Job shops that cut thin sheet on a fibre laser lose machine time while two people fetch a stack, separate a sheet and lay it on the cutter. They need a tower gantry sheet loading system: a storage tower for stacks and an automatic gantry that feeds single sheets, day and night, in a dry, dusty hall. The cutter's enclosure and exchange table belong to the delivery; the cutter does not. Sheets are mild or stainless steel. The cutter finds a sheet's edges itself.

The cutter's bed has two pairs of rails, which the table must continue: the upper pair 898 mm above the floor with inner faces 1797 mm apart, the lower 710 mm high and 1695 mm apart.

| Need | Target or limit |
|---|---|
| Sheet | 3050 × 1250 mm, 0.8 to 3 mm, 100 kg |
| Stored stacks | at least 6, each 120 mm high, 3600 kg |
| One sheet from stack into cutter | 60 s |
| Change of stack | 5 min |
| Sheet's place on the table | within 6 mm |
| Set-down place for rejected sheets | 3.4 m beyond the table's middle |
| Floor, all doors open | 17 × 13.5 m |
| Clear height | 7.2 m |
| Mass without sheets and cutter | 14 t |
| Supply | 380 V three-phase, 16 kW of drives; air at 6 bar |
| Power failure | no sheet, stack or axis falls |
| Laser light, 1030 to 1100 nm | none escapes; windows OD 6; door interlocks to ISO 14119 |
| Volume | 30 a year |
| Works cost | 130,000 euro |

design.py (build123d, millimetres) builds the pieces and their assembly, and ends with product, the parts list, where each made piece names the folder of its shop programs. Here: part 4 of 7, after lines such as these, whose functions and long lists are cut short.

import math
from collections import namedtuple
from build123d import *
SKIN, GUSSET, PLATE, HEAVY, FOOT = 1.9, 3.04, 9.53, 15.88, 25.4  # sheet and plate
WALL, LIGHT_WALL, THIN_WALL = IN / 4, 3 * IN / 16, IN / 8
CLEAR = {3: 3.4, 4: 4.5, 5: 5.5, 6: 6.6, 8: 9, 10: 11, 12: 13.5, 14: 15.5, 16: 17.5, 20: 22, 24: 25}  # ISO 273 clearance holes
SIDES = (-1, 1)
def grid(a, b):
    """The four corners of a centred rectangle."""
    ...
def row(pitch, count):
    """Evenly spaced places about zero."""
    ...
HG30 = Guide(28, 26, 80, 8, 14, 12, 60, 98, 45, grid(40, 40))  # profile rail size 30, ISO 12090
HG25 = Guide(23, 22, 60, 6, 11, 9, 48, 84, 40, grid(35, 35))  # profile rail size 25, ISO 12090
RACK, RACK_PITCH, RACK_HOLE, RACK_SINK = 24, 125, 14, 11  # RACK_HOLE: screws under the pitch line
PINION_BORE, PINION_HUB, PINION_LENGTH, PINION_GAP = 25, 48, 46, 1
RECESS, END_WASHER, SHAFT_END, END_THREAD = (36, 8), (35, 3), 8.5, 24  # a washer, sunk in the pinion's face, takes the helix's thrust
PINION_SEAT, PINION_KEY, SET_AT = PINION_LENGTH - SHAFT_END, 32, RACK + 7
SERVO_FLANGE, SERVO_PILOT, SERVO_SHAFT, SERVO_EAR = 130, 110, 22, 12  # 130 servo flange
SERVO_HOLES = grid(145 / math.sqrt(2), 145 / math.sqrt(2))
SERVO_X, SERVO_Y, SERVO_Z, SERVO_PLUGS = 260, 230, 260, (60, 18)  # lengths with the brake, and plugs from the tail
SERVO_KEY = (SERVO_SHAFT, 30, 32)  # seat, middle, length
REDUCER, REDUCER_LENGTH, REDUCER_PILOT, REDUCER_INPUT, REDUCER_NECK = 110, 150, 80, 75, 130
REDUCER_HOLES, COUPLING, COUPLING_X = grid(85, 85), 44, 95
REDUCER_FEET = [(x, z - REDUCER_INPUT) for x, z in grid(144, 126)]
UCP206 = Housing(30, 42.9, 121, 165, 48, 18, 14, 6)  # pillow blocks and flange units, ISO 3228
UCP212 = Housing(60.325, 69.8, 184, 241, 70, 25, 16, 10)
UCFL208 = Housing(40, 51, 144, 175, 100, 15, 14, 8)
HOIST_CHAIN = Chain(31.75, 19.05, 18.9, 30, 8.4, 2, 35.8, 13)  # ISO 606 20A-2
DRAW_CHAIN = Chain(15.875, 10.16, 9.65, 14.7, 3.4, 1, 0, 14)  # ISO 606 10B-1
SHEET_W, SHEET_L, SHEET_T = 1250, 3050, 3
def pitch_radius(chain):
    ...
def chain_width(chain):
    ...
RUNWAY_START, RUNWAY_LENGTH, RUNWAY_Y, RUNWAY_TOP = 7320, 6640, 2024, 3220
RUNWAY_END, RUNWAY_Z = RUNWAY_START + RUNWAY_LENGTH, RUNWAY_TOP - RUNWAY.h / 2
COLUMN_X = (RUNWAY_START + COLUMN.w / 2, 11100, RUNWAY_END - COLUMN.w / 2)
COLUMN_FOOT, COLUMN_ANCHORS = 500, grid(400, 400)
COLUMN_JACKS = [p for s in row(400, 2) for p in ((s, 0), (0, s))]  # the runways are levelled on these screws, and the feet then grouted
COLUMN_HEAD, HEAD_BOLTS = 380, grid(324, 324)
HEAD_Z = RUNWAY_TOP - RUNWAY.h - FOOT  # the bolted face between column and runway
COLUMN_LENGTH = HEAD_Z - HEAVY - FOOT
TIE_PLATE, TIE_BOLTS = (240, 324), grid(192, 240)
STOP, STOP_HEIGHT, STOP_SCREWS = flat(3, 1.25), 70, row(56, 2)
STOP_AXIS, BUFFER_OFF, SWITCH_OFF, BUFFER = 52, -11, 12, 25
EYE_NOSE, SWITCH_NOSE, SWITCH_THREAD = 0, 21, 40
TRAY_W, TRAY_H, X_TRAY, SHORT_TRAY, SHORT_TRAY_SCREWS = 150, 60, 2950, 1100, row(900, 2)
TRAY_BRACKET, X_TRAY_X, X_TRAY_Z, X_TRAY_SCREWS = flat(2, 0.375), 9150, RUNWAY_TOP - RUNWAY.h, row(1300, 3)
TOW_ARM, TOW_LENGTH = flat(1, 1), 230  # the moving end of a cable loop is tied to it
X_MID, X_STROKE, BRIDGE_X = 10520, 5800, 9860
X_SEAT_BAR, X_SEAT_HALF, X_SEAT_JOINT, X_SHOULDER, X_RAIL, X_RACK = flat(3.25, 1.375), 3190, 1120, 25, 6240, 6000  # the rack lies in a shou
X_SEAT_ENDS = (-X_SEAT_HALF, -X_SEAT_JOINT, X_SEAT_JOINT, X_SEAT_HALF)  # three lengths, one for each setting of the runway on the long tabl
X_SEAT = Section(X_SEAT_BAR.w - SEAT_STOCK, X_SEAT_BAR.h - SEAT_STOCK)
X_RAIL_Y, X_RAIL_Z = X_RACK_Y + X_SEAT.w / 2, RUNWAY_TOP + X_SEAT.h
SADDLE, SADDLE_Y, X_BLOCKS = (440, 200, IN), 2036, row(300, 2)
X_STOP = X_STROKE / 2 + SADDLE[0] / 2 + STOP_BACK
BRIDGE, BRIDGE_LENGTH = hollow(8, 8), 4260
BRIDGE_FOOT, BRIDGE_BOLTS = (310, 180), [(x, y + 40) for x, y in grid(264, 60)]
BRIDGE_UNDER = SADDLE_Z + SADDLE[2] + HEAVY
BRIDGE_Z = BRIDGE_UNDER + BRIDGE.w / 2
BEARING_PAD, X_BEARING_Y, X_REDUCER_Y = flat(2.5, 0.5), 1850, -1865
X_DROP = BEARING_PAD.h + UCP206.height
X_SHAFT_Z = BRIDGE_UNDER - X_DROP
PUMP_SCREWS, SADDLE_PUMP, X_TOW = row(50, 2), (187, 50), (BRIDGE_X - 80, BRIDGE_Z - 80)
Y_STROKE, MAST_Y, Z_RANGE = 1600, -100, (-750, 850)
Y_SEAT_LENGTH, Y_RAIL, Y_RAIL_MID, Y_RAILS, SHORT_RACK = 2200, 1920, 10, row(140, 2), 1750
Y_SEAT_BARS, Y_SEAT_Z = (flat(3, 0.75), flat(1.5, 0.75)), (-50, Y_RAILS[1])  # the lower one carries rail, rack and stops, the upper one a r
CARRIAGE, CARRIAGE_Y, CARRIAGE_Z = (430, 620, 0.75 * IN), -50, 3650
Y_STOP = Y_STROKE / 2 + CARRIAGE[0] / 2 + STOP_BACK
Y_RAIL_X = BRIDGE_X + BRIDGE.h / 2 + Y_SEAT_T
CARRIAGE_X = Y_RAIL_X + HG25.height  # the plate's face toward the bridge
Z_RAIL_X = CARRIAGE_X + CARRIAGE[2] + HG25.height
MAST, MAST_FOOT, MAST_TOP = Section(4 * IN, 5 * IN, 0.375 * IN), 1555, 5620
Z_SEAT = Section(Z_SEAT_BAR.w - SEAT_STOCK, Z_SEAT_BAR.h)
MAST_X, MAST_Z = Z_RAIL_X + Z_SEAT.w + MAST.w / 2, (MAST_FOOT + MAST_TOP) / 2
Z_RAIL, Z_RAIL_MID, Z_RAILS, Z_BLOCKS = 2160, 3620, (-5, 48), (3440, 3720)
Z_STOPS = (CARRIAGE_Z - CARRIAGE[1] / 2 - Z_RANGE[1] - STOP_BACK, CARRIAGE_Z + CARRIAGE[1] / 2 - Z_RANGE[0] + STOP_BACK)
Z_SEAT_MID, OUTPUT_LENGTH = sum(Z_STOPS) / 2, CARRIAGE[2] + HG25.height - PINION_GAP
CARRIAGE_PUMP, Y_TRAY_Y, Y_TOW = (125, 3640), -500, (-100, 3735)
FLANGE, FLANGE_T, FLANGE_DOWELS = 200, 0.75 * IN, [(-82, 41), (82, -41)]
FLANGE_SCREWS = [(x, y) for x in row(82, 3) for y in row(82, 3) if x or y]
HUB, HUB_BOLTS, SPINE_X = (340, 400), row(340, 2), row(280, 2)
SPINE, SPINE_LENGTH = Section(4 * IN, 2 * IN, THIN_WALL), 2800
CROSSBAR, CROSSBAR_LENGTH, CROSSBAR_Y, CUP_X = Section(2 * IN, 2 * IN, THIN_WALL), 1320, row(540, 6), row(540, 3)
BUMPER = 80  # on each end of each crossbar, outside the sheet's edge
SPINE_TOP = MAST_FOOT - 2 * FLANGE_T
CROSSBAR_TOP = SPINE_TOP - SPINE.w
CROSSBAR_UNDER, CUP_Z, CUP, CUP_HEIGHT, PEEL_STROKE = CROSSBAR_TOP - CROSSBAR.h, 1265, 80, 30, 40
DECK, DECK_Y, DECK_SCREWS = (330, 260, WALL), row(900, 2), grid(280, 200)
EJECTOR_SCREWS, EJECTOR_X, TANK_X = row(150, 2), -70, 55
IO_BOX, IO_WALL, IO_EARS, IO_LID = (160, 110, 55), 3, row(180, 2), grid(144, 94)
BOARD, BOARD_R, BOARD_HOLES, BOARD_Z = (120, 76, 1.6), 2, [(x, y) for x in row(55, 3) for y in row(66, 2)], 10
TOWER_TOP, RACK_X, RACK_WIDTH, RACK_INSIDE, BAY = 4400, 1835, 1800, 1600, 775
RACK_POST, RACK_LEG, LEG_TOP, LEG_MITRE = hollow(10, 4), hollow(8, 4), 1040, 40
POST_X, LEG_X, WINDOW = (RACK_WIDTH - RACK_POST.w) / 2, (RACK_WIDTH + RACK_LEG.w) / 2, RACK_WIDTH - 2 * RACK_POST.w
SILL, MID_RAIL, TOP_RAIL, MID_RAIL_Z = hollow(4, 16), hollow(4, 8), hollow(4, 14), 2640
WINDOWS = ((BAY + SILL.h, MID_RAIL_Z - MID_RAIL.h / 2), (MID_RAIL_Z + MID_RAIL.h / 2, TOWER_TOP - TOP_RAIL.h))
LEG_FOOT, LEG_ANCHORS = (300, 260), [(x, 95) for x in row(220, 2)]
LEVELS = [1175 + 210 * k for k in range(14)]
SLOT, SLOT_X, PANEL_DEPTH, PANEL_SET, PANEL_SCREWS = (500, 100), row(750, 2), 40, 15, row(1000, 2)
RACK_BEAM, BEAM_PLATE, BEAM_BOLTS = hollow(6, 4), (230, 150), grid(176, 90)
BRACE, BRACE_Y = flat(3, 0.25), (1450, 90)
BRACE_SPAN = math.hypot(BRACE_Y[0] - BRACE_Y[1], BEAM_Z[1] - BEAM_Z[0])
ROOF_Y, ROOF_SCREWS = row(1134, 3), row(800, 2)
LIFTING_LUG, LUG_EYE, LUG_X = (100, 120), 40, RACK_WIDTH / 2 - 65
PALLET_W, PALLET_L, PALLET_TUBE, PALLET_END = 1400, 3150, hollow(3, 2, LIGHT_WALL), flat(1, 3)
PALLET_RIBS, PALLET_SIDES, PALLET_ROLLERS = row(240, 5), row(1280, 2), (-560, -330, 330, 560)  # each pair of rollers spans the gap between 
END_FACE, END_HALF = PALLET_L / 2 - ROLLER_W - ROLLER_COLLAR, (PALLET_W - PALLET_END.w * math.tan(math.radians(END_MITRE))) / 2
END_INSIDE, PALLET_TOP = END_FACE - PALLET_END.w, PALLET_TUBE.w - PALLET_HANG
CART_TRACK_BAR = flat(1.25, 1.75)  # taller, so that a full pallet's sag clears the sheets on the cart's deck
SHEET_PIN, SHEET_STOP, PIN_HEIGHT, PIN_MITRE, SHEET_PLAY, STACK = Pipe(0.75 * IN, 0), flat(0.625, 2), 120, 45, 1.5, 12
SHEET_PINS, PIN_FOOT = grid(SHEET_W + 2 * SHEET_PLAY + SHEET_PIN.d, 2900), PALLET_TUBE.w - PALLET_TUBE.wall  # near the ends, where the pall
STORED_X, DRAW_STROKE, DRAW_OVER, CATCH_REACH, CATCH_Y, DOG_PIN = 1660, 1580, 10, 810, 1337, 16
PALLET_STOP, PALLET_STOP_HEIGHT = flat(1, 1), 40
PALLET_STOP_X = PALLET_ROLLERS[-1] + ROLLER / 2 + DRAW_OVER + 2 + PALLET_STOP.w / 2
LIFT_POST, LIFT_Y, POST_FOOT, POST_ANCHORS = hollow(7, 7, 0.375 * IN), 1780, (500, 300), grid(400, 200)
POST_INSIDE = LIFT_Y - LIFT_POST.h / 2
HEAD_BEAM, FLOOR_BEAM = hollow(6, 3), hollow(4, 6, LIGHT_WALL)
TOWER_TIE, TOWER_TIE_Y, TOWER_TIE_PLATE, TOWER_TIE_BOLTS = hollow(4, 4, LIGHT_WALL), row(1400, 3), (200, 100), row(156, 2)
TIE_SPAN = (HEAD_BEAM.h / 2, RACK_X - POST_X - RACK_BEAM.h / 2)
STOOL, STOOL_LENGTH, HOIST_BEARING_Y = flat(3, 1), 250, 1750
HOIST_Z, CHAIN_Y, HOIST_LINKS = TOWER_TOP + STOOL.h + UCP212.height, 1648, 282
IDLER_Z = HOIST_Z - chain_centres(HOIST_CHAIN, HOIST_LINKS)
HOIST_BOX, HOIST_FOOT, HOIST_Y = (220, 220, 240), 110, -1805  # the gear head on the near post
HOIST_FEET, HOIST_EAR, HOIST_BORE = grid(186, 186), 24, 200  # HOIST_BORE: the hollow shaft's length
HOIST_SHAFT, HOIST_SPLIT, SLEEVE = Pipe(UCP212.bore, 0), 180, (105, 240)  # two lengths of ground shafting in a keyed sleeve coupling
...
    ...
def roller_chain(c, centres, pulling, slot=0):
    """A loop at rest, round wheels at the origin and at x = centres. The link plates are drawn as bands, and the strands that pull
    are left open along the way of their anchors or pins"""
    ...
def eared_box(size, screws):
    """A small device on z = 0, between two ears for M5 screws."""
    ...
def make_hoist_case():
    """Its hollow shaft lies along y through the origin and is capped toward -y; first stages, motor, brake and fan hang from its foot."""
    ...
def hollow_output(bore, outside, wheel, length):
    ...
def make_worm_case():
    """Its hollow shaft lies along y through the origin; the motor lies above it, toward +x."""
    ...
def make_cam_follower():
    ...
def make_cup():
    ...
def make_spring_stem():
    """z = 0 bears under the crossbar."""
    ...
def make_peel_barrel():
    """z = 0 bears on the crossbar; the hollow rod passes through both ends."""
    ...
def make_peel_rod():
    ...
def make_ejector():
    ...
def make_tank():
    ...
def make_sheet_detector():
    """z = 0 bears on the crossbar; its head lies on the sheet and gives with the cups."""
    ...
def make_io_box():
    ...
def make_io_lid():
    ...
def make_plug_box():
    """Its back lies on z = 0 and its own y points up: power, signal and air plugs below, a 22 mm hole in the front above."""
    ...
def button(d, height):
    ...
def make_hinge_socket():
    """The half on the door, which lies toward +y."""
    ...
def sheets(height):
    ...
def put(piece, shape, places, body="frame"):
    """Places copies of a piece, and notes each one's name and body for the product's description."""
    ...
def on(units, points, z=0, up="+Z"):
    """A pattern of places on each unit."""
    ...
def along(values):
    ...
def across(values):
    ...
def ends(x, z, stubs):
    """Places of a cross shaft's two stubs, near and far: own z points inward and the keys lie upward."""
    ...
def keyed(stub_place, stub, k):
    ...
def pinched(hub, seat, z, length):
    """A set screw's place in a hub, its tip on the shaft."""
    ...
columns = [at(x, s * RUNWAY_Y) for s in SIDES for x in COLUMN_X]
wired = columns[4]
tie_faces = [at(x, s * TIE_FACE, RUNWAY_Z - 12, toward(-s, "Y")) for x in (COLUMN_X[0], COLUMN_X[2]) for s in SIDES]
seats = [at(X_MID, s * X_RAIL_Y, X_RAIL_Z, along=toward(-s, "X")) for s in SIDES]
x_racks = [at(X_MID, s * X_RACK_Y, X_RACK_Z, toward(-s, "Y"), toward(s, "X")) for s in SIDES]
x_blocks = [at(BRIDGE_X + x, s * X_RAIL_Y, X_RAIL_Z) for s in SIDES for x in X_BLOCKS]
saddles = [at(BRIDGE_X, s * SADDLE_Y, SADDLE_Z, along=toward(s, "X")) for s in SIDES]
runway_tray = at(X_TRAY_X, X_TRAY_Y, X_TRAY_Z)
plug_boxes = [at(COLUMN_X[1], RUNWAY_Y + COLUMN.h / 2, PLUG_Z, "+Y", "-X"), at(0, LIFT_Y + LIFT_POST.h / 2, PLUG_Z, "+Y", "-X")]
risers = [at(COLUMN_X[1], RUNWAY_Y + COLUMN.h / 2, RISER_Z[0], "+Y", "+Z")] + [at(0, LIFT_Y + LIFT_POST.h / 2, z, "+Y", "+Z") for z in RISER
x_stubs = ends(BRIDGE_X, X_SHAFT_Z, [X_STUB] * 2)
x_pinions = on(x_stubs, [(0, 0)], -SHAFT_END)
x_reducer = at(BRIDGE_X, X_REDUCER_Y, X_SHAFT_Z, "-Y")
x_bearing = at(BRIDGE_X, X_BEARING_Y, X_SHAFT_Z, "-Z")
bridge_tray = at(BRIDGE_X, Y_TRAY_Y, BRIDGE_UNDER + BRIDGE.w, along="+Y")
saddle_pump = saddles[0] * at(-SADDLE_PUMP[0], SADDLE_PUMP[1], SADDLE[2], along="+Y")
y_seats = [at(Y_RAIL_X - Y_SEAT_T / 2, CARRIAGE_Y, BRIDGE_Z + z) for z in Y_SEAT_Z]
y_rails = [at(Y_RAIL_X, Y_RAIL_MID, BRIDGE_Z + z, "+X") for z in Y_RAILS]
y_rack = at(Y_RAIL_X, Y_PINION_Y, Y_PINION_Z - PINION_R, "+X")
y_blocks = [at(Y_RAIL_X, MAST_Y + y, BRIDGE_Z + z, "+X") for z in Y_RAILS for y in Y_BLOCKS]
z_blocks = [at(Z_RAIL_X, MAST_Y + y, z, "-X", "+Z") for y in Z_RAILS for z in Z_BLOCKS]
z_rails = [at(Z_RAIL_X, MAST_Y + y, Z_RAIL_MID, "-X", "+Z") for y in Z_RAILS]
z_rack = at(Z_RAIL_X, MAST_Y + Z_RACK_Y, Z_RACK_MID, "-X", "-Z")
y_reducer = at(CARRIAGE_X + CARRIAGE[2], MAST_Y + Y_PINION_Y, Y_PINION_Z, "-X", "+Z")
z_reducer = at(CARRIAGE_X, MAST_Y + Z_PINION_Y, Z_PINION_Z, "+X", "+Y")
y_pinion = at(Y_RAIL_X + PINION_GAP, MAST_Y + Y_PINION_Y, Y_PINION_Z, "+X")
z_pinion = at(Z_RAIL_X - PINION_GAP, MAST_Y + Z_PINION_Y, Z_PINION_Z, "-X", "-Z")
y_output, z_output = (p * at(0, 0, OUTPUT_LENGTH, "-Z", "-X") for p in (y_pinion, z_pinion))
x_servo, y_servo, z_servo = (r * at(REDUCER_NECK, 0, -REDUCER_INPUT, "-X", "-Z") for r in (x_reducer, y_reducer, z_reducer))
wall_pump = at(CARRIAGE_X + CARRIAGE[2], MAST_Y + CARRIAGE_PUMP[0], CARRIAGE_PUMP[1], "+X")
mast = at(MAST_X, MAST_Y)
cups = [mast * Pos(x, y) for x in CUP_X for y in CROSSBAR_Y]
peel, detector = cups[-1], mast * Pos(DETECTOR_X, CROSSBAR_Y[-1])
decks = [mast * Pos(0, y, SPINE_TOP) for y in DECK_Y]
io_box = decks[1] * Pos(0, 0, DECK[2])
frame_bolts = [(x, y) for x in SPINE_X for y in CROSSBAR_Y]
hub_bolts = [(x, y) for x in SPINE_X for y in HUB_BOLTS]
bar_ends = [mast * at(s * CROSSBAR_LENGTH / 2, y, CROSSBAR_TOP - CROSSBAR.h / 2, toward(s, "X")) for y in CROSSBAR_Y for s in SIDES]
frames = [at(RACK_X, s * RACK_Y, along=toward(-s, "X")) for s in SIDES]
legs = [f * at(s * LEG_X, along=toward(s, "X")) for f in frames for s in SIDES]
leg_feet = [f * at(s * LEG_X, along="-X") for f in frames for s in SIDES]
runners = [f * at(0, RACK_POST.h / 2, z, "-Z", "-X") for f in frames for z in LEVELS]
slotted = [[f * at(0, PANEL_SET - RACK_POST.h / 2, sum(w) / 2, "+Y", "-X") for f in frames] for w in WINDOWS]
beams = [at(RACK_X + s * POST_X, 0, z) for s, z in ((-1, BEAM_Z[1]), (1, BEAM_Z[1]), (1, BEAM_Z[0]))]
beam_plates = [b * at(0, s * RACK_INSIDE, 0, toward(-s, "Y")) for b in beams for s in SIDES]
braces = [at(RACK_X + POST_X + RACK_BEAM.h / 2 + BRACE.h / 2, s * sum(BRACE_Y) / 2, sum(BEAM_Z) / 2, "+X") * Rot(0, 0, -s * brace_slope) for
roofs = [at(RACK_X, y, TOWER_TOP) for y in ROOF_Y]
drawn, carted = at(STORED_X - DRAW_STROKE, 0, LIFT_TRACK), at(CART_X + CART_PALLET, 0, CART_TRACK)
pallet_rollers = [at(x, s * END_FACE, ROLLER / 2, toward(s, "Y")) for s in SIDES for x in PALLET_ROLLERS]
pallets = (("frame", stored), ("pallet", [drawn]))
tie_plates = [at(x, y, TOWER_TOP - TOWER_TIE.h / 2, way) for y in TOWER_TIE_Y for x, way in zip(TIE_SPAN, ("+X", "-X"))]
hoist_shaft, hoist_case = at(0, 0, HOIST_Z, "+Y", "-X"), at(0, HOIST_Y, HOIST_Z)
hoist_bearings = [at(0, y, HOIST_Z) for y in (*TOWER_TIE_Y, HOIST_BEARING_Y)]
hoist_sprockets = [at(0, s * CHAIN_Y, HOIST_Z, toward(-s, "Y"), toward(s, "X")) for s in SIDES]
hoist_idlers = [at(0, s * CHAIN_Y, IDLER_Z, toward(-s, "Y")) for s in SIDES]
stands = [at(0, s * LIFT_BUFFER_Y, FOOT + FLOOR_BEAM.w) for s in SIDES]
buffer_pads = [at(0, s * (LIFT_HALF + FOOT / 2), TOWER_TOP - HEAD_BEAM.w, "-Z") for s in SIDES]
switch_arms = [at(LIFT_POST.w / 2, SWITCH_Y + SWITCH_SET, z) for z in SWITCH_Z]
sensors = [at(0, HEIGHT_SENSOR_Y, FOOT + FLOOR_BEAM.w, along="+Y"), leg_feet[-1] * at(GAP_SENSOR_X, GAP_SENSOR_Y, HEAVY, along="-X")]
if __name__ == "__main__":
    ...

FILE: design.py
    arms = [at(i * ROLLER_X, s * CHEEK_FACE, z + ECCENTRIC, toward(s, "Y"), "-Z") for s in SIDES for i in SIDES for z in ROLLER_Z]
    pad_arms = [at(0, s * CHEEK_FACE, PAD_Z, toward(s, "Y")) for s in SIDES]
    safety_gears = [at(0, s * CHEEK_FACE, SAFETY_Z, toward(s, "Y")) for s in SIDES]
    anchor_bolts = [at(pitch_radius(HOIST_CHAIN), s * CHAIN_Y, ANCHOR_GAP_Z + e * TAKE_UP / 2, toward(e, "Z")) for s in SIDES for e in SIDES]
    anchor_nuts = [at(pitch_radius(HOIST_CHAIN), s * CHAIN_Y, z - e * ANCHOR_T, toward(-e, "Z"), "+Y") for s in SIDES for e, z in zip(SIDES, ANCHOR_Z)]
    rear_stops = [at(LIFT_BACK_X + GUARD.w / 2, s * DRAW_Y, LIFT_TRACK + GUARD_AXIS, "+X") for s in SIDES]
    draw_stubs = ends(DRAW_X, DRAW_Z, [DRAW_STUB] * 2)
    draw_bearings = [at(DRAW_X, s * LIFT_INSIDE, DRAW_Z, toward(-s, "Y")) for s in SIDES]
    draw_sprockets = [at(DRAW_X, s * DRAW_Y, DRAW_Z, toward(s, "Y"), toward(-s, "X")) for s in SIDES]
    dog_rails = [at(DOG_RAIL_X, s * DOG_RAIL_Y, BED_TOP) for s in SIDES]
    dog_blocks = [at(DOG_X + DOG_BLOCK_X, s * DOG_RAIL_Y, BED_TOP) for s in SIDES]
    dog_links = [at(DOG_X + DOG_CHAIN_X, s * DRAW_Y, BED_TOP + CHAIN_LIFT, toward(-s, "Y"), toward(s, "X")) for s in SIDES]
    dog_switches = [at(DOG_SWITCH_X, s * DOG_STOP_Y, BED_TOP) for s in SIDES]
    draw_jacks = [at(DRAW_X + DRAW_CENTRES - 12 - JACK_BACK, s * (DRAW_Y + IDLER_REACH), DRAW_Z, toward(-s, "Y")) for s in SIDES]
    draw_idlers = [at(DRAW_X + DRAW_CENTRES, s * DRAW_Y, DRAW_Z, toward(-s, "Y")) for s in SIDES]
    draw_motor = at(DRAW_X, DRAW_MOTOR_Y, DRAW_Z, "-Z")
    # cart
    cart = at(CART_X)
    cart_legs = [cart * Pos(x, s * WHEEL_MID) for x in AXLE_X for s in SIDES]
    soles = [at(RAIL_START + RAIL_LENGTH + x, s * RAIL_Y) for s in SIDES for x in SOLE_X]
    trough = at(TROUGH_X, CART_BRACE_Y)
    idle_stubs, drive_stubs = ends(CART_X + AXLE_X[0], AXLE_Z, [AXLE_STUB] * 2), ends(CART_X + AXLE_X[1], AXLE_Z, [AXLE_STUB, AXLE_DRIVE_STUB])
    axle_bearings = [[Pos(CART_X + x, s * (WHEEL_MID + e * FORK / 2), AXLE_Z) * Rot(0, BEARING_TILT, 0) * at(up=toward(s * e, "Y"), along="+Z") for e in SIDES for s in SIDES] for x in AXLE_X]
    wheels = [[at(CART_X + x, s * (WHEEL_Y - FLANGE_W), AXLE_Z, toward(s, "Y"), toward(-s, "X")) for s in SIDES] for x in AXLE_X]
    cart_motor = at(CART_X + AXLE_X[1], CART_MOTOR_Y, AXLE_Z, along="-X")
    # stop blocks, each looking at what it stops
    stops = (("frame", [at(X_MID + e * X_STOP, s * X_RAIL_Y, X_RAIL_Z, along=toward(e, "Y")) for s in SIDES for e in SIDES]
              + [at(x, s * RAIL_Y, RAIL_TOP, along=toward(e, "Y")) for s in SIDES for e, x in zip(SIDES, RAIL_STOPS)]),
             ("bridge", [at(Y_RAIL_X, CARRIAGE_Y + e * Y_STOP, BRIDGE_Z + Y_SEAT_Z[0], "+X", toward(e, "Z")) for e in SIDES]),
             ("mast", [at(Z_RAIL_X, MAST_Y, z, "-X", toward(e, "Y")) for e, z in zip(SIDES, Z_STOPS)]))
    switches = [(body, [place * at(SWITCH_OFF, STOP.h / 2, STOP_AXIS, "+Y") for place in places if body != "frame" or place.position.Y > 0]) for body, places in stops]
    # enclosure and table
    far_x, table = NEAR_X + CUTTER_W, at(CUTTER_X, TABLE_MID)
    base_sides = [at(CUTTER_X + s * (CUTTER_W - BASE_TUBE.h) / 2, CUTTER_MID, LEVELLER + BASE_TUBE.w / 2, along=toward(-s, "X")) for s in SIDES]
    base_ends = [at(CUTTER_X, CUTTER_MID + y, LEVELLER + BASE_TUBE.h / 2) for y in BASE_END_Y]
    roof_bars = [at(CUTTER_X, y, CUTTER_TOP - WALL_PLATE.w / 2, along=toward(CUTTER_MID - y, "X")) for y in ROOF_BAR_Y]
    cleats = [Pos(bar.position) * at(s * half, 0, 0, toward(-s, "X"), toward(CUTTER_MID - bar.position.Y, "Y"))
              for bars, half in ((base_ends, CUTTER_W / 2 - BASE_TUBE.h), (roof_bars, ROOF_HALF - WALL_PLATE.h)) for bar in bars for s in SIDES]
    roof_panels = [at(CUTTER_X + x, y, CUTTER_TOP) for x in row(ROOF_HALF, 2) for y in BAY_Y]
    lock_x, strip_y, end_door_z = NEAR_X + SKIN + LOCK_PLATE, END_DOOR_Y + END_DOOR_DEPTH + STRIP.h / 2, (CUTTER_BASE + END_DOOR_TOP) / 2
    lock_plates = [at(CUTTER_X + s * END_GAP / 4, END_DOOR_Y + SKIN + LOCK_TARGET + LOCK[2] + PLATE, END_DOOR_TOP - LOCK_PLATE, "-Y") for s in SIDES]
    lock_plates += [at(lock_x, SEAMS[1] + SKIN - LOCK_TARGET - LOCK[2] - PLATE, LOCK_Z, "+Y", "-Z")]
    lock_targets = on(lock_plates, [(0, 0)], PLATE + LOCK[2] + LOCK_TARGET, "-Z")
    lock_tab = at(lock_x, SEAMS[1] + SKIN + PLATE, LOCK_Z, "-Y", "+Z")
    shutter_slide = at(CUTTER_X, CUTTER_Y[1] - SKIN, SHUTTER_Z, "-Y")
    shutter_cylinder = shutter_slide * Pos(0, SHUTTER_STROKE / 2)
    # a grate's origin lies in its middle, on its wheels' axles; a side's own +x points outward
    grates = (("upper grate", UPPER, at(CUTTER_X, GRATE_Y[0], UPPER.track + GRATE_WHEEL / 2)), ("lower grate", LOWER, at(CUTTER_X, GRATE_Y[1] - GRATE_TRAVEL, LOWER.track + GRATE_WHEEL / 2)))
    grate_sides = [(body, [place * at(s * (grate_half(g) + GRATE_TUBE.h / 2), along=toward(s, "X")) for s in SIDES]) for body, g, place in grates]
    grate_ends, slats = ([on([place], across(row(GRATE_L - GRATE_TUBE.w, 2))) for *_, place in grates],
                         [[place * at(0, y + SLAT_T / 2, -GRATE_TUBE.w / 2, "-Y") for y in row(SLAT_PITCH, SLATS)] for *_, place in grates])
    grate_stops = [at(CUTTER_X + g.gauge + 22, y + GRATE_OVER + GRATE_WHEELS[-1] + (GRATE_WHEEL + GRATE_STOP.w) / 2 + BUFFER, g.track, along="-Y") for g, y in zip((UPPER, LOWER), GRATE_Y)]
    tow_links = [(body, [at(CUTTER_X + TABLE_CHAIN_X, y, TABLE_CHAIN_Z + s * pitch_radius(DRAW_CHAIN), "+X")]) for (body, *_), y, s in zip(grates, (TOW_Y, TOW_Y - GRATE_TRAVEL), (1, -1))]
    chain_guides = [at(CUTTER_X + TABLE_INSIDE, TABLE_DRIVE_Y - TABLE_CENTRES / 2, TABLE_CHAIN_Z + s * pitch_radius(DRAW_CHAIN) - CHAIN_LIFT, along="-X") for s in SIDES]
    drive_plate = at(CUTTER_X + LOWER.gauge - PLATE, TABLE_DRIVE_Y, TABLE_CHAIN_Z, "+X")
    table_motor, table_jack = drive_plate * at(along="-X"), drive_plate * at(-TABLE_FLANGE[0] / 2 - JACK_BACK, up="-Z")
    table_sprocket, table_idler = table_motor * Pos(0, 0, TABLE_SPROCKET), at(CUTTER_X + TABLE_CHAIN_X, TABLE_DRIVE_Y - TABLE_CENTRES, TABLE_CHAIN_Z, "-X")
    table_legs = [table * Pos(s * TABLE_RAIL_X, y) for s in SIDES for y in TABLE_FRAMES]
    table_feet = [table * at(s * (TABLE_RAIL_X - FOOT_IN / 2 + 5), y, along=toward(-s, "X")) for s in SIDES for y in TABLE_FRAMES]
    leaves = list(zip(("left door", "right door"), SIDES))
    hinge_x = END_GAP / 2 - HINGE
    hinges = {s: [at(CUTTER_X + s * hinge_x, END_DOOR_Y - HINGE, z, along=toward(-s, "X")) for z in HINGE_Z] for s in SIDES}
    hinge_sockets = {-1: hinges[-1], 1: [h * at(0, 0, KNUCKLE, "-Z") for h in hinges[1]]}  # turned over on the right, so that both doors rest on their pins' knuckles
    console = at(NEAR_X - CONSOLE[2], CONSOLE_Y, CONSOLE_Z, "+X")
    cover = at(NEAR_X + SKIN, CONSOLE_Y, CONSOLE_Z, "+X")
    magnet_plate = at(CUTTER_X, END_DOOR_Y + SKIN + MAGNET[1] + PLATE, END_DOOR_TOP - MAGNET_PLATE[1] / 2, "-Y")
    buttons = [console * at(x, BUTTON_Z, -SKIN, "-Z") for x in BUTTONS]
    screen = console * at(0, SCREEN_Z, 0, "-Z")
    pane = at(DOOR_X, DOOR_Y + DOOR_STILE / 2, PANE_Z, "+X")
    trolleys = [at(TRACK_X, DOOR_Y + y, TRACK_Z) for y in TROLLEYS]

    # pieces that several lines place
    pinion, stop_block, switch_nut, small_buffer = make_pinion(), make_stop_block(), lock_nut(12, 17), buffer(BUFFER, BUFFER, 8, 16)
    m6x25, m8x25, m8x80, m6x12 = cap_screw(6, 25), cap_screw(8, 25), cap_screw(8, 80), cap_screw(6, 12)
    short_key, long_key, pinion_key, grub = key(30, 28), key(30, 80), key(PINION_BORE, PINION_KEY), set_screw(6, 10)
    short_rack, block25, cup = gear_rack(SHORT_RACK), guide_block(HG25), make_cup()
    flanged_case, flanged_output, reducer_input = reducer_case(False), reducer_output(False), make_reducer_input()
    worm_case, worm_output = make_worm_case(), hollow_output(30, 50, 120, WORM_W)
    rib, pallet_side, pallet_end, catch, sheet_pin = make_pallet_rib(), make_pallet_side(), make_pallet_end(), make_catch(), make_sheet_pin()
    cam_follower, stack, wheel, axle, axle_stub = make_cam_follower(), sheets(STACK), make_wheel(), make_axle(), make_axle_stub()
    m5x12, m6x20, m8_nut, long_tray, eye, proximity = cap_screw(5, 12), cap_screw(6, 20), nut(8, 6.8), make_runway_tray(), barrel_switch(EYE_NOSE), barrel_switch(SWITCH_NOSE)
    draw_sprocket, draw_sleeve, chain_pin = sprocket(DRAW_CHAIN, 30, DRAW_HUB), idler_sleeve(DRAW_CHAIN, 12, IDLER_REACH), dowel(*CHAIN_PIN)
    axle_insert, wheel_key, wheel_screw = flange_insert(UCFL208), key(40, 70), set_screw(10, 16)
    hoist_idler, draw_idler = idler(HOIST_CHAIN, 20), idler(DRAW_CHAIN, 12)
    end_door, pull, hinge_socket = make_end_door(), make_pull(), make_hinge_socket()
    m12x35, m16x35, rivet_nut, small_rivet_nut = hex_bolt(12, 35), hex_bolt(16, 35), make_rivet_nut(), make_small_rivet_nut()
    short_tray, tow_arm, bridge_arm, ring_screw, axle_screw = make_short_tray(), make_tow_arm(), make_bridge_arm(), set_screw(6, 6), set_screw(8, 8)
    rib_z, axles = PALLET_TOP - PALLET_TUBE.w / 2, ("idle axle", "drive axle")

    def each(piece, shape, groups, places):
        """The same pattern of copies on the units of several bodies."""
        return [c for body, units in groups for c in put(piece, shape, [u * p for u in units for p in places], body)]

    assembly = Compound(children=[
        *put("Column foot", make_column_foot(), columns),  # Column foot
        *put("Column", make_column(), [c * Pos(0, 0, FOOT + COLUMN_LENGTH / 2) for c in columns if c is not wired]),  # Column
        *put("Wired column", make_wired_column(), [wired * Pos(0, 0, FOOT + COLUMN_LENGTH / 2)]),  # Wired column
        *put("Column head", make_column_head(), on(columns, [(0, 0)], HEAD_Z - HEAVY)),  # Column head
        *put("Column anchor", anchor(20, FOOT), on(columns, COLUMN_ANCHORS, FOOT) + on([at(0, s * LIFT_Y) for s in SIDES], POST_ANCHORS, FOOT)),  # Column anchor
        *put("Column jack", m16x35, on(columns, COLUMN_JACKS, 35)),  # Column jack
        *put("Runway half", make_runway_half(), [at(RUNWAY_START + f * RUNWAY_LENGTH, s * RUNWAY_Y, RUNWAY_Z) for s in SIDES for f in (0.25, 0.75)]),  # Runway half
        *put("Runway cap", make_runway_cap(), [at(x, s * RUNWAY_Y, RUNWAY_Z, way) for s in SIDES for x, way in ((RUNWAY_START, "-X"), (RUNWAY_END, "+X"))]),  # Runway cap
        *put("Runway pad", make_runway_pad(), on(columns, [(0, 0)], HEAD_Z)),  # Runway pad
        *put("Head bolt", m16x35, on(columns, HEAD_BOLTS, HEAD_Z - HEAVY, "-Z")),  # Head bolt
        *put("Tie pad", make_tie_pad(), on(tie_faces, [(0, 0)], -FOOT)),  # Tie pad
        *put("Tie plate", make_tie_plate(), tie_faces),  # Tie plate
        *put("Tie", make_tie(), [at(x, 0, RUNWAY_Z - 12) for x in (COLUMN_X[0], COLUMN_X[2])]),  # Tie
        *put("Tie bolt", m16x35, on(tie_faces, TIE_BOLTS, HEAVY)),  # Tie bolt
        *put("Left seat", make_left_seat(), on(seats, [(sum(X_SEAT_ENDS[:2]) / 2, 0)], -X_SEAT.h / 2)),  # Left seat
        *put("Middle seat", make_middle_seat(), on(seats, [(0, 0)], -X_SEAT.h / 2)),  # Middle seat
        *put("Right seat", make_right_seat(), on(seats, [(sum(X_SEAT_ENDS[2:]) / 2, 0)], -X_SEAT.h / 2)),  # Right seat

        *put("Tray bracket", make_tray_bracket(), [runway_tray * at(x, 0, -TRAY_BRACKET.h / 2, along="+Y") for x in X_TRAY_SCREWS]),  # Tray bracket
        *put("Runway tray", long_tray, [runway_tray, trough]),  # Runway tray
        *put("Trough anchor", anchor(6, SKIN), on([trough], along(X_TRAY_SCREWS), SKIN)),  # Trough anchor
        *put("Short tray", short_tray, risers),  # Short tray
        *put("Tray screw", m6x12, on([runway_tray], along(X_TRAY_SCREWS), SKIN) + on(risers, along(SHORT_TRAY_SCREWS), SKIN)),  # Tray screw
        *put("X rail", guide_rail(HG30, X_RAIL), seats),  # X rail
        *put("X rail screw", cap_screw(8, 30), on(seats, along(rail_holes(HG30, X_RAIL)), HG30.h - HG30.sink)),  # X rail screw
        *put("X rack", gear_rack(X_RACK), x_racks),  # X rack
        *put("Rack screw", m6x25, on(x_racks, [(x, -RACK_HOLE) for x in rack_holes(X_RACK)], RACK - RACK_SINK)),  # Rack screw
        *each("Stop block", stop_block, stops, [at()]),  # Stop block
        *each("Stop screw", m8x80, stops, on([at()], along(STOP_SCREWS), STOP_HEIGHT)),  # Stop screw
        *each("Buffer", small_buffer, stops, [at(BUFFER_OFF, STOP.h / 2, STOP_AXIS, "+Y")]),  # Buffer
        *each("Overtravel switch", eye, switches, [at()]),  # Overtravel switch
        *each("Switch nut", switch_nut, switches, [at(0, 0, -STOP.h, "-Z")]),  # Switch nut
        *put("Plug box", make_plug_box(), plug_boxes),  # Plug box
        *put("Plug box screw", m6x12, on(plug_boxes, across(PLUG_SCREWS), 4)),  # Plug box screw
        *put("Earth lug", make_earth_lug(), on(plug_boxes, [(0, EARTH)])),  # Earth lug
        *put("Earth screw", m6x12, on(plug_boxes, [(0, EARTH)], 1.5)),  # Earth screw
        *put("Stop button", button(40, 32), on(plug_boxes, [(0, 60)], PLUG_BOX[2]) + buttons[:1]),  # Stop button

        *put("X block", guide_block(HG30), x_blocks, "bridge"),  # X block
        *put("Saddle", make_saddle(), saddles, "bridge"),  # Saddle
        *put("Saddle screw", m8x25, on(x_blocks, HG30.holes, HG30.height + SADDLE[2] - 9.4), "bridge"),  # Saddle screw
        *put("Bridge foot", make_bridge_foot(), on(saddles, [(0, 0)], SADDLE[2]), "bridge"),  # Bridge foot
        *put("Bridge bolt", cap_screw(12, 35), on(saddles, BRIDGE_BOLTS, SADDLE[2] + HEAVY), "bridge"),  # Bridge bolt
        *put("Bridge", make_bridge(), [at(BRIDGE_X, 0, BRIDGE_Z)], "bridge"),  # Bridge
        *put("Bridge cap", make_bridge_cap(), [at(BRIDGE_X, s * BRIDGE_LENGTH / 2, BRIDGE_Z, toward(s, "Y")) for s in SIDES], "bridge"),  # Bridge cap
        *put("Bridge seat", make_bridge_seat(), y_seats[:1], "bridge"),  # Bridge seat
        *put("Upper bridge seat", make_upper_bridge_seat(), y_seats[1:], "bridge"),  # Upper bridge seat
        *put("Bearing pad", make_bearing_pad(), [at(BRIDGE_X, X_BEARING_Y, BRIDGE_UNDER - BEARING_PAD.h / 2)], "bridge"),  # Bearing pad
        *put("Short tray", short_tray, [bridge_tray], "bridge"),  # Short tray
        *put("Tray screw", m6x12, on([bridge_tray], along(SHORT_TRAY_SCREWS), SKIN), "bridge"),  # Tray screw
        *put("Bridge arm", bridge_arm, [at(X_TOW[0], (BRIDGE_LENGTH + TOW_LENGTH) / 2 + GUSSET, X_TOW[1], "+Y")], "bridge"),  # Bridge arm
        *put("Saddle pump", make_grease_pump(), [saddle_pump], "bridge"),  # Saddle pump
        *put("Pump screw", m6x20, on([saddle_pump], along(PUMP_SCREWS), 8), "bridge"),  # Pump screw
        *put("X reducer", reducer_case(True), [x_reducer], "bridge"),  # X reducer
        *put("X reducer screw", m6x20, [x_reducer * at(x, X_DROP - 12, z, "-Y") for x, z in REDUCER_FEET], "bridge"),  # X reducer screw
        *put("X servo", servo_case(SERVO_X), [x_servo], "bridge"),  # X servo
        *put("Servo screw", m8x25, on([x_servo], SERVO_HOLES, -SERVO_EAR, "-Z"), "bridge"),  # Servo screw
        *put("X rotor", servo_rotor(SERVO_X), [x_servo], "x rotor"),  # X rotor
        *put("X input", reducer_input, [x_reducer], "x rotor"),  # X input
        *put("X output", reducer_output(True), [x_reducer], "x shaft"),  # X output
        *put("X bearing", pillow_block(UCP206), [x_bearing], "bridge"),  # X bearing
        *put("X bearing washer", ring(*WASHERS[14]), x_holes := on([x_bearing], along(row(UCP206.span, 2)), UCP206.base - UCP206.height), "bridge"),  # X bearing washer
        *put("Bearing bolt", m14x35 := hex_bolt(14, 35), on(x_holes, [(0, 0)], WASHERS[14][2]), "bridge"),  # Bearing bolt
        *put("X insert", pillow_insert(UCP206), [x_bearing], "x shaft"),  # X insert
        *put("Ring screw", ring_screw, [x_bearing * pillow_grub(UCP206) * Pos(0, 0, 6)], "x shaft"),  # Ring screw
        *put("Bridge shaft", make_bridge_shaft(), [at(BRIDGE_X, 0, X_SHAFT_Z)], "x shaft"),  # Bridge shaft
        *put("Bridge stub", make_bridge_stub(), x_stubs, "x shaft"),  # Bridge stub
        *put("Drive key", long_key, [keyed(x_stubs[0], X_STUB, 1)], "x shaft"),  # Drive key
        *each("Pinion", pinion, pinions := (("x shaft", x_pinions), ("y pinion", [y_pinion]), ("z pinion", [z_pinion])), [at()]),  # Pinion
        *each("Pinion key", pinion_key, pinions, [at(0, 0, SHAFT_END + PINION_SEAT / 2)]),  # Pinion key
        *each("End washer", ring(CLEAR[8], *END_WASHER), pinions, [at(0, 0, RECESS[1], "-Z")]),  # End washer
        *each("End screw", button_screw(8, 20), pinions, [at(0, 0, RECESS[1] - END_WASHER[1], "-Z")]),  # End screw
        *each("Set screw", grub, pinions, [pinched(at(), PINION_BORE, SET_AT, 10)]),  # Set screw
        *put("Y rail", guide_rail(HG25, Y_RAIL), y_rails, "bridge"),  # Y rail
        *put("Y rack", short_rack, [y_rack], "bridge"),  # Y rack
        *put("Rail screw", m6x25, on(y_rails, along(rail_holes(HG25, Y_RAIL)), HG25.h - HG25.sink), "bridge"),  # Rail screw
        *put("Rack screw", m6x25, on([y_rack], [(x, -RACK_HOLE) for x in rack_holes(SHORT_RACK)], RACK - RACK_SINK), "bridge"),  # Rack screw

        *put("Y block", block25, y_blocks, "carriage"),  # Y block
        *put("Z block", block25, z_blocks, "carriage"),  # Z block
        *put("Carriage plate", make_carriage_plate(), [at(CARRIAGE_X, MAST_Y + CARRIAGE_Y, CARRIAGE_Z, "+X")], "carriage"),  # Carriage plate
        *put("Y block screw", m6x25, on(y_blocks, HG25.holes, HG25.height + CARRIAGE[2]), "carriage"),  # Y block screw
        *put("Z block screw", m6x25, on(z_blocks, HG25.holes, HG25.height + CARRIAGE[2]), "carriage"),  # Z block screw
        *put("Y reducer", flanged_case, [y_reducer], "carriage"),  # Y reducer
        *put("Z reducer", flanged_case, [z_reducer], "carriage"),  # Z reducer
        *put("Reducer screw", cap_screw(8, 30), on([y_reducer, z_reducer], REDUCER_HOLES, CARRIAGE[2]), "carriage"),  # Reducer screw
        *put("Y servo", servo_case(SERVO_Y), [y_servo], "carriage"),  # Y servo
        *put("Z servo", servo_case(SERVO_Z), [z_servo], "carriage"),  # Z servo
        *put("Servo screw", m8x25, on([y_servo, z_servo], SERVO_HOLES, -SERVO_EAR, "-Z"), "carriage"),  # Servo screw
        *put("Carriage pump", make_wall_pump(), [wall_pump], "carriage"),  # Carriage pump
        *put("Pump screw", m6x20, on([wall_pump], along(PUMP_SCREWS), 8), "carriage"),  # Pump screw
        *put("Tow arm", tow_arm, [at(CARRIAGE_X - TOW_LENGTH, MAST_Y + Y_TOW[0], Y_TOW[1], "+X")], "carriage"),  # Tow arm
        *put("Arm screw", m8x40 := cap_screw(8, 40), [at(CARRIAGE_X + CARRIAGE[2], MAST_Y + Y_TOW[0], Y_TOW[1], "+X")], "carriage"),  # Arm screw
        *put("Y rotor", servo_rotor(SERVO_Y), [y_servo], "y rotor"),  # Y rotor
        *put("Y input", reducer_input, [y_reducer], "y rotor"),  # Y input
        *put("Y output", flanged_output, [y_output], "y pinion"),  # Y output
        *put("Z rotor", servo_rotor(SERVO_Z), [z_servo], "z rotor"),  # Z rotor
        *put("Z input", reducer_input, [z_reducer], "z rotor"),  # Z input
        *put("Z output", flanged_output, [z_output], "z pinion"),  # Z output
        *each("Set screw", grub, (("x rotor", [x_reducer]), ("y rotor", [y_reducer]), ("z rotor", [z_reducer])), [at(COUPLING_X, 0, -REDUCER_INPUT - SERVO_SHAFT / 2 - 10, "-Z")]),  # Set screw
        *each("Servo key", key(SERVO_SHAFT, SERVO_KEY[2]), (("x rotor", [x_servo]), ("y rotor", [y_servo]), ("z rotor", [z_servo])), [at(0, 0, SERVO_KEY[1])]),  # Servo key

        *put("Mast", make_mast(), [mast * Pos(0, 0, MAST_Z)], "mast"),  # Mast
        *put("Mast seat", make_mast_seat(), [at(Z_RAIL_X + Z_SEAT.w / 2, MAST_Y, Z_SEAT_MID)], "mast"),  # Mast seat
        *put("Mast flange", make_mast_flange(), [mast * Pos(0, 0, MAST_FOOT - FLANGE_T)], "mast"),  # Mast flange
        *put("Z rail", guide_rail(HG25, Z_RAIL), z_rails, "mast"),  # Z rail
        *put("Z rack", short_rack, [z_rack], "mast"),  # Z rack
        *put("Rail screw", m6x25, on(z_rails, along(rail_holes(HG25, Z_RAIL)), HG25.h - HG25.sink), "mast"),  # Rail screw
        *put("Rack screw", m6x25, on([z_rack], [(x, -RACK_HOLE) for x in rack_holes(SHORT_RACK)], RACK - RACK_SINK), "mast"),  # Rack screw
        *put("Hub plate", make_hub_plate(), [mast * Pos(0, 0, SPINE_TOP)], "mast"),  # Hub plate
        *put("Flange screw", cap_screw(10, 35), on([mast], FLANGE_SCREWS, MAST_FOOT), "mast"),  # Flange screw
        *put("Flange dowel", dowel(10, 36), on([mast], FLANGE_DOWELS, SPINE_TOP + 1), "mast"),  # Flange dowel
        *put("Spine", make_spine(), on([mast], along(SPINE_X), SPINE_TOP - SPINE.w / 2), "mast"),  # Spine
        *put("Crossbar", make_crossbar(), on([mast], across(CROSSBAR_Y[:-1]), CROSSBAR_TOP - CROSSBAR.h / 2), "mast"),  # Crossbar
        *put("Peel crossbar", make_peel_crossbar(), on([mast], across(CROSSBAR_Y[-1:]), CROSSBAR_TOP - CROSSBAR.h / 2), "mast"),  # Peel crossbar
        *put("Crossbar bolt", cap_screw(8, 16), on([mast], frame_bolts, CROSSBAR_TOP + SPINE.wall), "mast"),  # Crossbar bolt
        *put("Hub bolt", cap_screw(8, 20), on([mast], hub_bolts, SPINE_TOP - SPINE.wall, "-Z"), "mast"),  # Hub bolt
        *put("Frame nut", m8_nut, on([mast], frame_bolts, CROSSBAR_TOP - CROSSBAR.wall, "-Z"), "mast"),  # Frame nut
        *put("Mast plug", tube_plug(MAST.w, MAST.h, MAST.wall), [mast * Pos(0, 0, MAST_TOP)], "mast"),  # Mast plug
        *put("Spine plug", tube_plug(SPINE.h, SPINE.w, SPINE.wall), [mast * at(x, s * SPINE_LENGTH / 2, SPINE_TOP - SPINE.w / 2, toward(s, "Y")) for x in SPINE_X for s in SIDES], "mast"),  # Spine plug
        *put("Crossbar insert", make_tube_insert(), bar_ends, "mast"),  # Crossbar insert
        *put("Bumper", buffer(BUMPER, BUMPER, 12, 16), on(bar_ends, [(0, 0)], 3), "mast"),  # Bumper
        *put("Spring stem", make_spring_stem(), on(cups[:-1], [(0, 0)], CROSSBAR_UNDER), "mast"),  # Spring stem
        *put("Peel cylinder", make_peel_barrel(), [peel * Pos(0, 0, CROSSBAR_TOP)], "mast"),  # Peel cylinder
        *put("Sheet detector", make_sheet_detector(), [detector * Pos(0, 0, CROSSBAR_TOP)], "mast"),  # Sheet detector
        *put("Stem nut", nut(20, 10), on(cups[:-1], [(0, 0)], CROSSBAR_TOP) + on([peel, detector], [(0, 0)], CROSSBAR_UNDER, "-Z"), "mast"),  # Stem nut
        *each("Cup", cup, (("mast", cups[:-1]), ("peel", [peel])), [at(0, 0, CUP_Z + CUP_HEIGHT)]),  # Cup
        *put("Peel rod", make_peel_rod(), [peel * Pos(0, 0, CROSSBAR_TOP)], "peel"),  # Peel rod
        *put("Vacuum deck", make_vacuum_deck(), decks[:1], "mast"),  # Vacuum deck
        *put("Box deck", make_box_deck(), decks[1:], "mast"),  # Box deck
        *put("Rivet nut", small_rivet_nut, on(decks, DECK_SCREWS), "mast"),  # Rivet nut
        *put("Deck screw", cap_screw(5, 20), on(decks, DECK_SCREWS, DECK[2]), "mast"),  # Deck screw
        *put("Ejector", make_ejector(), [decks[0] * Pos(EJECTOR_X, 0, DECK[2])], "mast"),  # Ejector
        *put("Vacuum tank", make_tank(), [decks[0] * Pos(TANK_X, 0, DECK[2])], "mast"),  # Vacuum tank
        *put("Box", make_io_box(), [io_box], "mast"),  # Box
        *put("Unit screw", m5x12, on(decks[:1], [(x, y) for x in (EJECTOR_X, TANK_X) for y in EJECTOR_SCREWS], DECK[2] + 6) + on([io_box], along(IO_EARS), 4), "mast"),  # Unit screw
        *put("Valve board", make_valve_board(), [io_box * Pos(0, 0, BOARD_Z)], "mast"),  # Valve board
        *put("Board screw", cap_screw(3, 8), on([io_box], BOARD_HOLES, BOARD_Z + BOARD[2]), "mast"),  # Board screw
        *put("Box lid", make_io_lid(), [io_box * Pos(0, 0, IO_BOX[2])], "mast"),  # Box lid
        *put("Lid screw", cap_screw(4, 12), on([io_box], IO_LID, IO_BOX[2] + IO_WALL), "mast"),  # Lid screw

        *put("Rack post", make_rack_post(), on(frames, along(row(2 * POST_X, 2)), (BAY + TOWER_TOP) / 2)),  # Rack post
        *put("Sill", make_sill(), on(frames, [(0, 0)], BAY + SILL.h / 2)),  # Sill
        *put("Mid rail", make_mid_rail(), on(frames, [(0, 0)], MID_RAIL_Z)),  # Mid rail
        *put("Top rail", make_top_rail(), on(frames, [(0, 0)], TOWER_TOP - TOP_RAIL.h / 2)),  # Top rail
        *put("Rack leg", make_rack_leg(), on(legs, [(0, 0)], HEAVY)),  # Rack leg
        *put("Leg cap", make_leg_cap(), [leg * Pos(0, 0, LEG_TOP) * Rot(0, LEG_MITRE, 0) for leg in legs]),  # Leg cap
        *put("Leg foot", make_leg_foot(), leg_feet),  # Leg foot
        *put("Lifting lug", make_lifting_lug(), [f * at(s * LUG_X, -RACK_POST.h / 2, TOWER_TOP + LUG_EYE, "-Y") for f in frames for s in SIDES]),  # Lifting lug
        *put("Leg anchor", anchor(20, HEAVY), on(leg_feet, LEG_ANCHORS, HEAVY)),  # Leg anchor
        *put("Lower slotted panel", make_lower_slotted_panel(), slotted[0]),  # Lower slotted panel
        *put("Upper slotted panel", make_upper_slotted_panel(), slotted[1]),  # Upper slotted panel
        *put("Panel screw", m6x12, [p * at(x, s * ((w[1] - w[0]) / 2 - SKIN), PANEL_DEPTH * 0.6, toward(-s, "Y")) for w, pair in zip(WINDOWS, slotted) for p in pair for s in SIDES for x in PANEL_SCREWS]),  # Panel screw
        *put("Near runner", make_near_runner(), runners[:len(LEVELS)]),  # Near runner
        *put("Runner", make_runner(), runners[len(LEVELS):]),  # Runner
        *each("Pallet stop", make_pallet_stop(), (("frame", [at(STORED_X, s * ROLLER_TRACK_Y, z) for s in SIDES for z in LEVELS]), ("cart", on([carted], across(row(2 * ROLLER_TRACK_Y, 2))))), [at(PALLET_STOP_X, 0, PALLET_STOP_HEIGHT / 2)]),  # Pallet stop
        *put("Front beam", make_front_beam(), beams[:1]),  # Front beam
        *put("Rear beam", make_rear_beam(), beams[1:2]),  # Rear beam
        *put("Bottom beam", make_bottom_beam(), beams[2:]),  # Bottom beam
        *put("Beam plate", make_beam_plate(), beam_plates),  # Beam plate
        *put("Beam bolt", m12x35, on(beam_plates, BEAM_BOLTS, PLATE)),  # Beam bolt
        *put("Brace", make_brace(), braces),  # Brace
        *put("Brace bolt", m12x35, on(braces, along(row(BRACE_SPAN, 2)), BRACE.h / 2)),  # Brace bolt
        *put("Beam nut", rivet_nut, on(beam_plates, BEAM_BOLTS) + on(braces, along(row(BRACE_SPAN, 2)), -BRACE.h / 2) + on(tie_plates, along(TOWER_TIE_BOLTS))),  # Beam nut
        *put("Roof sheet", make_roof_sheet(), roofs),  # Roof sheet
        *put("Roof screw", m6x12, on(roofs, [(s * POST_X, y) for s in SIDES for y in ROOF_SCREWS], SKIN)),  # Roof screw
        *each("Pallet rib", rib, pallets, [at(x, 0, rib_z) for x in PALLET_RIBS]),  # Pallet rib
        *each("Pallet side", pallet_side, pallets, [at(x, 0, rib_z, along=toward(x, "X")) for x in PALLET_SIDES]),  # Pallet side
        *each("Pallet end", pallet_end, pallets, [at(0, s * (END_FACE + END_INSIDE) / 2, rib_z, along=toward(s, "X")) for s in SIDES]),  # Pallet end
        *each("Catch", catch, pallets, [at(-CATCH_REACH, s * CATCH_Y + PLATE / 2, DOG_Z - LIFT_TRACK, "-Y") for s in SIDES]),  # Catch
        *each("Pallet roller", cam_follower, pallets, pallet_rollers),  # Pallet roller
        *each("Roller nut", nut(24, 21.5), pallets, on(pallet_rollers, [(0, 0)], -PALLET_END.w, "-Z")),  # Roller nut
        *each("Sheet pin", sheet_pin, pallets, [at(x, y, PALLET_TOP - PIN_FOOT, along=toward(-x, "X")) for x, y in SHEET_PINS]),  # Sheet pin
        *each("Sheet stop", make_sheet_stop(), pallets, [at(0, s * (SHEET_L / 2 + SHEET_PLAY + SHEET_STOP.w / 2), PALLET_TOP, along=toward(-s, "Y")) for s in SIDES]),  # Sheet stop
        *each("Stack", stack, pallets[:1], [at(0, 0, PALLET_TOP)]),  # Stack
        *each("Bright stack", stack, pallets[1:], [at(0, 0, PALLET_TOP)]),  # Bright stack
        *put("Bright stack", stack, [carted * Pos(0, 0, -CART_TRACK_BAR.h)], "cart"),  # Bright stack

        *put("Post foot", make_post_foot(), [at(0, s * LIFT_Y) for s in SIDES]),  # Post foot
        *put("Near lift post", make_near_lift_post(), [at(0, -LIFT_Y, FOOT)]),  # Near lift post
        *put("Far lift post", make_far_lift_post(), [at(0, LIFT_Y, FOOT, along="-X")]),  # Far lift post
        *put("Wear strip", make_wear_strip(), [at(x, y, sum(STRIP_Z) / 2) for x, y in grid(LIFT_POST.w + WEAR_STRIP.w, 2 * ROLLER_Y)]),  # Wear strip
        *put("Guide blade", make_guide_blade(), [at(0, s * (POST_INSIDE - BLADE.h / 2), sum(BLADE_Z) / 2) for s in SIDES]),  # Guide blade
        *put("Bridge arm", bridge_arm, [at(*POST_ARM, "+X")]),  # Bridge arm
        *put("Head beam", make_head_beam(), [at(0, 0, TOWER_TOP - HEAD_BEAM.w / 2)]),  # Head beam
        *put("Floor beam", make_floor_beam(), [at(0, 0, FOOT + FLOOR_BEAM.w / 2)]),  # Floor beam
        *put("Hoist base", make_hoist_base(), [at(0, HOIST_Y, NEAR_POST_TOP)]),  # Hoist base
        *put("Post cap", make_post_cap(), [at(0, LIFT_Y, FAR_POST_TOP)]),  # Post cap
        *put("Bearing stool", make_bearing_stool(), [at(0, y, TOWER_TOP + STOOL.h / 2) for y in TOWER_TIE_Y]),  # Bearing stool
        *put("Buffer stand", make_buffer_stand(), stands),  # Buffer stand
        *put("Buffer pad", make_buffer_pad(), buffer_pads),  # Buffer pad
        *put("Lift buffer", buffer(LIFT_BUFFER, LIFT_BUFFER, 12, 16), on(stands, [(0, 0)], STAND_LENGTH) + on(buffer_pads, [(0, 0)], TOP_STAND)),  # Lift buffer
        *put("Switch arm", make_switch_arm(), switch_arms),  # Switch arm
        *put("Switch arm screw", m6x12, [arm * at(SWITCH_ARM.wall, SWITCH_REACH, z, "+X") for arm in switch_arms for z in SWITCH_SCREWS]),  # Switch arm screw
        *put("Lift switch", proximity, on(switch_arms, [(SWITCH_REACH, SWITCH_NOSE - SWITCH_SET)], 0, "-Y")),  # Lift switch
        *put("Lift switch nut", switch_nut, on(switch_arms, [(SWITCH_REACH, SWITCH_ARM.wall)], 0, "+Y")),  # Lift switch nut
        *put("Range sensor", eared_box(SENSOR, SENSOR_SCREWS), sensors),  # Range sensor
        *put("Unit screw", m5x12, on(sensors, along(SENSOR_SCREWS), 4)),  # Unit screw
        *put("Tower tie", make_tower_tie(), [at(sum(TIE_SPAN) / 2, y, TOWER_TOP - TOWER_TIE.h / 2) for y in TOWER_TIE_Y]),  # Tower tie

        *put("Tower tie plate", make_tower_tie_plate(), tie_plates),  # Tower tie plate
        *put("Tower tie bolt", m12x35, on(tie_plates, along(TOWER_TIE_BOLTS), PLATE)),  # Tower tie bolt
        *put("Hoist gearmotor", make_hoist_case(), [hoist_case]),  # Hoist gearmotor
        *put("Hoist screw", cap_screw(12, 45), on([hoist_case], HOIST_FEET, HOIST_EAR - HOIST_FOOT)),  # Hoist screw
        *put("Hoist bearing", pillow_block(UCP212), hoist_bearings),  # Hoist bearing
        *put("Hoist washer", ring(*WASHERS[16]), hoist_holes := on(hoist_bearings, along(row(UCP212.span, 2)), UCP212.base - UCP212.height)),  # Hoist washer
        *put("Hoist bolt", hex_bolt(16, 50), on(hoist_holes, [(0, 0)], WASHERS[16][2])),  # Hoist bolt
        *put("Hoist output", hollow_output(UCP212.bore, 85, 190, HOIST_BORE), [at(0, HOIST_Y, HOIST_Z, "-Y")], "hoist"),  # Hoist output
        *put("Hoist insert", pillow_insert(UCP212), hoist_bearings, "hoist"),  # Hoist insert
        *put("Hoist ring screw", set_screw(10, 12), [b * pillow_grub(UCP212) * Pos(0, 0, 12) for b in hoist_bearings], "hoist"),  # Hoist ring screw
        *put("Hoist shaft", make_hoist_shaft(), [hoist_shaft * Pos(0, 0, HOIST_ENDS[0][0])], "hoist"),  # Hoist shaft
        *put("Far hoist shaft", make_far_hoist_shaft(), [hoist_shaft * Pos(0, 0, HOIST_ENDS[1][0])], "hoist"),  # Far hoist shaft
        *put("Hoist coupling", make_hoist_coupling(), [hoist_shaft * Pos(0, 0, HOIST_SPLIT)], "hoist"),  # Hoist coupling
        *put("Hoist drive key", key(HOIST_SHAFT.d, HOIST_KEYS[0][1]), [hoist_shaft * Pos(0, 0, HOIST_Y)], "hoist"),  # Hoist drive key
        *put("Hoist key", key(HOIST_SHAFT.d, HOIST_KEYS[1][1]), [hoist_shaft * Pos(0, 0, y) for y, _ in HOIST_KEYS[1:]], "hoist"),  # Hoist key
        *put("Hub screw", wheel_screw, [pinched(hoist_shaft, HOIST_SHAFT.d, HOIST_SPLIT + y, 16) for y in row(SLEEVE[1] / 2, 2)], "hoist"),  # Hub screw
        *put("Hoist sprocket", sprocket(HOIST_CHAIN, UCP212.bore, HOIST_HUB), hoist_sprockets, "hoist"),  # Hoist sprocket
        *put("Hub screw", wheel_screw, [pinched(h, UCP212.bore, (chain_width(HOIST_CHAIN) + HOIST_HUB[1]) / 2, 16) for h in hoist_sprockets], "hoist"),  # Hub screw
        *put("Hoist idler sleeve", idler_sleeve(HOIST_CHAIN, 20, POST_INSIDE - CHAIN_Y), hoist_idlers),  # Hoist idler sleeve
        *put("Hoist idler bolt", hex_bolt(20, 120), on(hoist_idlers, [(0, 0)], chain_width(HOIST_CHAIN) / 2 + 3)),  # Hoist idler bolt
        *put("Idler pad", make_idler_pad(), on(hoist_idlers, [(0, 0)], CHAIN_Y - POST_INSIDE - LIFT_POST.wall, "-Z")),  # Idler pad
        *each("Hoist idler", hoist_idler, zip(("near hoist idler", "far hoist idler"), ([p] for p in hoist_idlers)), [at()]),  # Hoist idler
        *put("Hoist chain", roller_chain(HOIST_CHAIN, HOIST_Z - IDLER_Z, [1]), [at(0, s * CHAIN_Y, IDLER_Z, "+Y", "+Z") for s in SIDES]),  # Hoist chain

        *put("Near lift side", make_near_lift_side(), [at(SIDE_X, -LIFT_HALF + LIFT_SIDE.w / 2, LIFT_Z)], "lift"),  # Near lift side
        *put("Far lift side", make_far_lift_side(), [at(SIDE_X, LIFT_HALF - LIFT_SIDE.w / 2, LIFT_Z)], "lift"),  # Far lift side
        *put("Lift plug", tube_plug(*LIFT_SIDE), [at(LIFT_FRONT, s * (LIFT_HALF - LIFT_SIDE.w / 2), LIFT_Z, "+X") for s in SIDES], "lift"),  # Lift plug
        *put("Lift back", make_lift_back(), [at(LIFT_BACK_X, 0, LIFT_BACK_Z)], "lift"),  # Lift back
        *put("Back plug", tube_plug(*LIFT_BACK), [at(LIFT_BACK_X, s * LIFT_HALF, LIFT_BACK_Z, toward(s, "Y"), "+Z") for s in SIDES], "lift"),  # Back plug
        *put("Side cap", make_side_cap(), [at(LIFT_BACK_FACE, s * (LIFT_HALF - LIFT_SIDE.w / 2), LIFT_UNDER + (WALL + SIDE_CAP[1]) / 2, "-X") for s in SIDES], "lift"),  # Side cap
        *put("Lift cross", make_lift_cross(), [at(x, 0, LIFT_UNDER + LIFT_CROSS.w / 2) for x in LIFT_CROSS_X], "lift"),  # Lift cross
        *put("Dock pin", make_dock_pin(), [at(LIFT_CROSS_X[1], s * CART_BRACE_Y, LIFT_UNDER, "-Z") for s in SIDES], "lift"),  # Dock pin
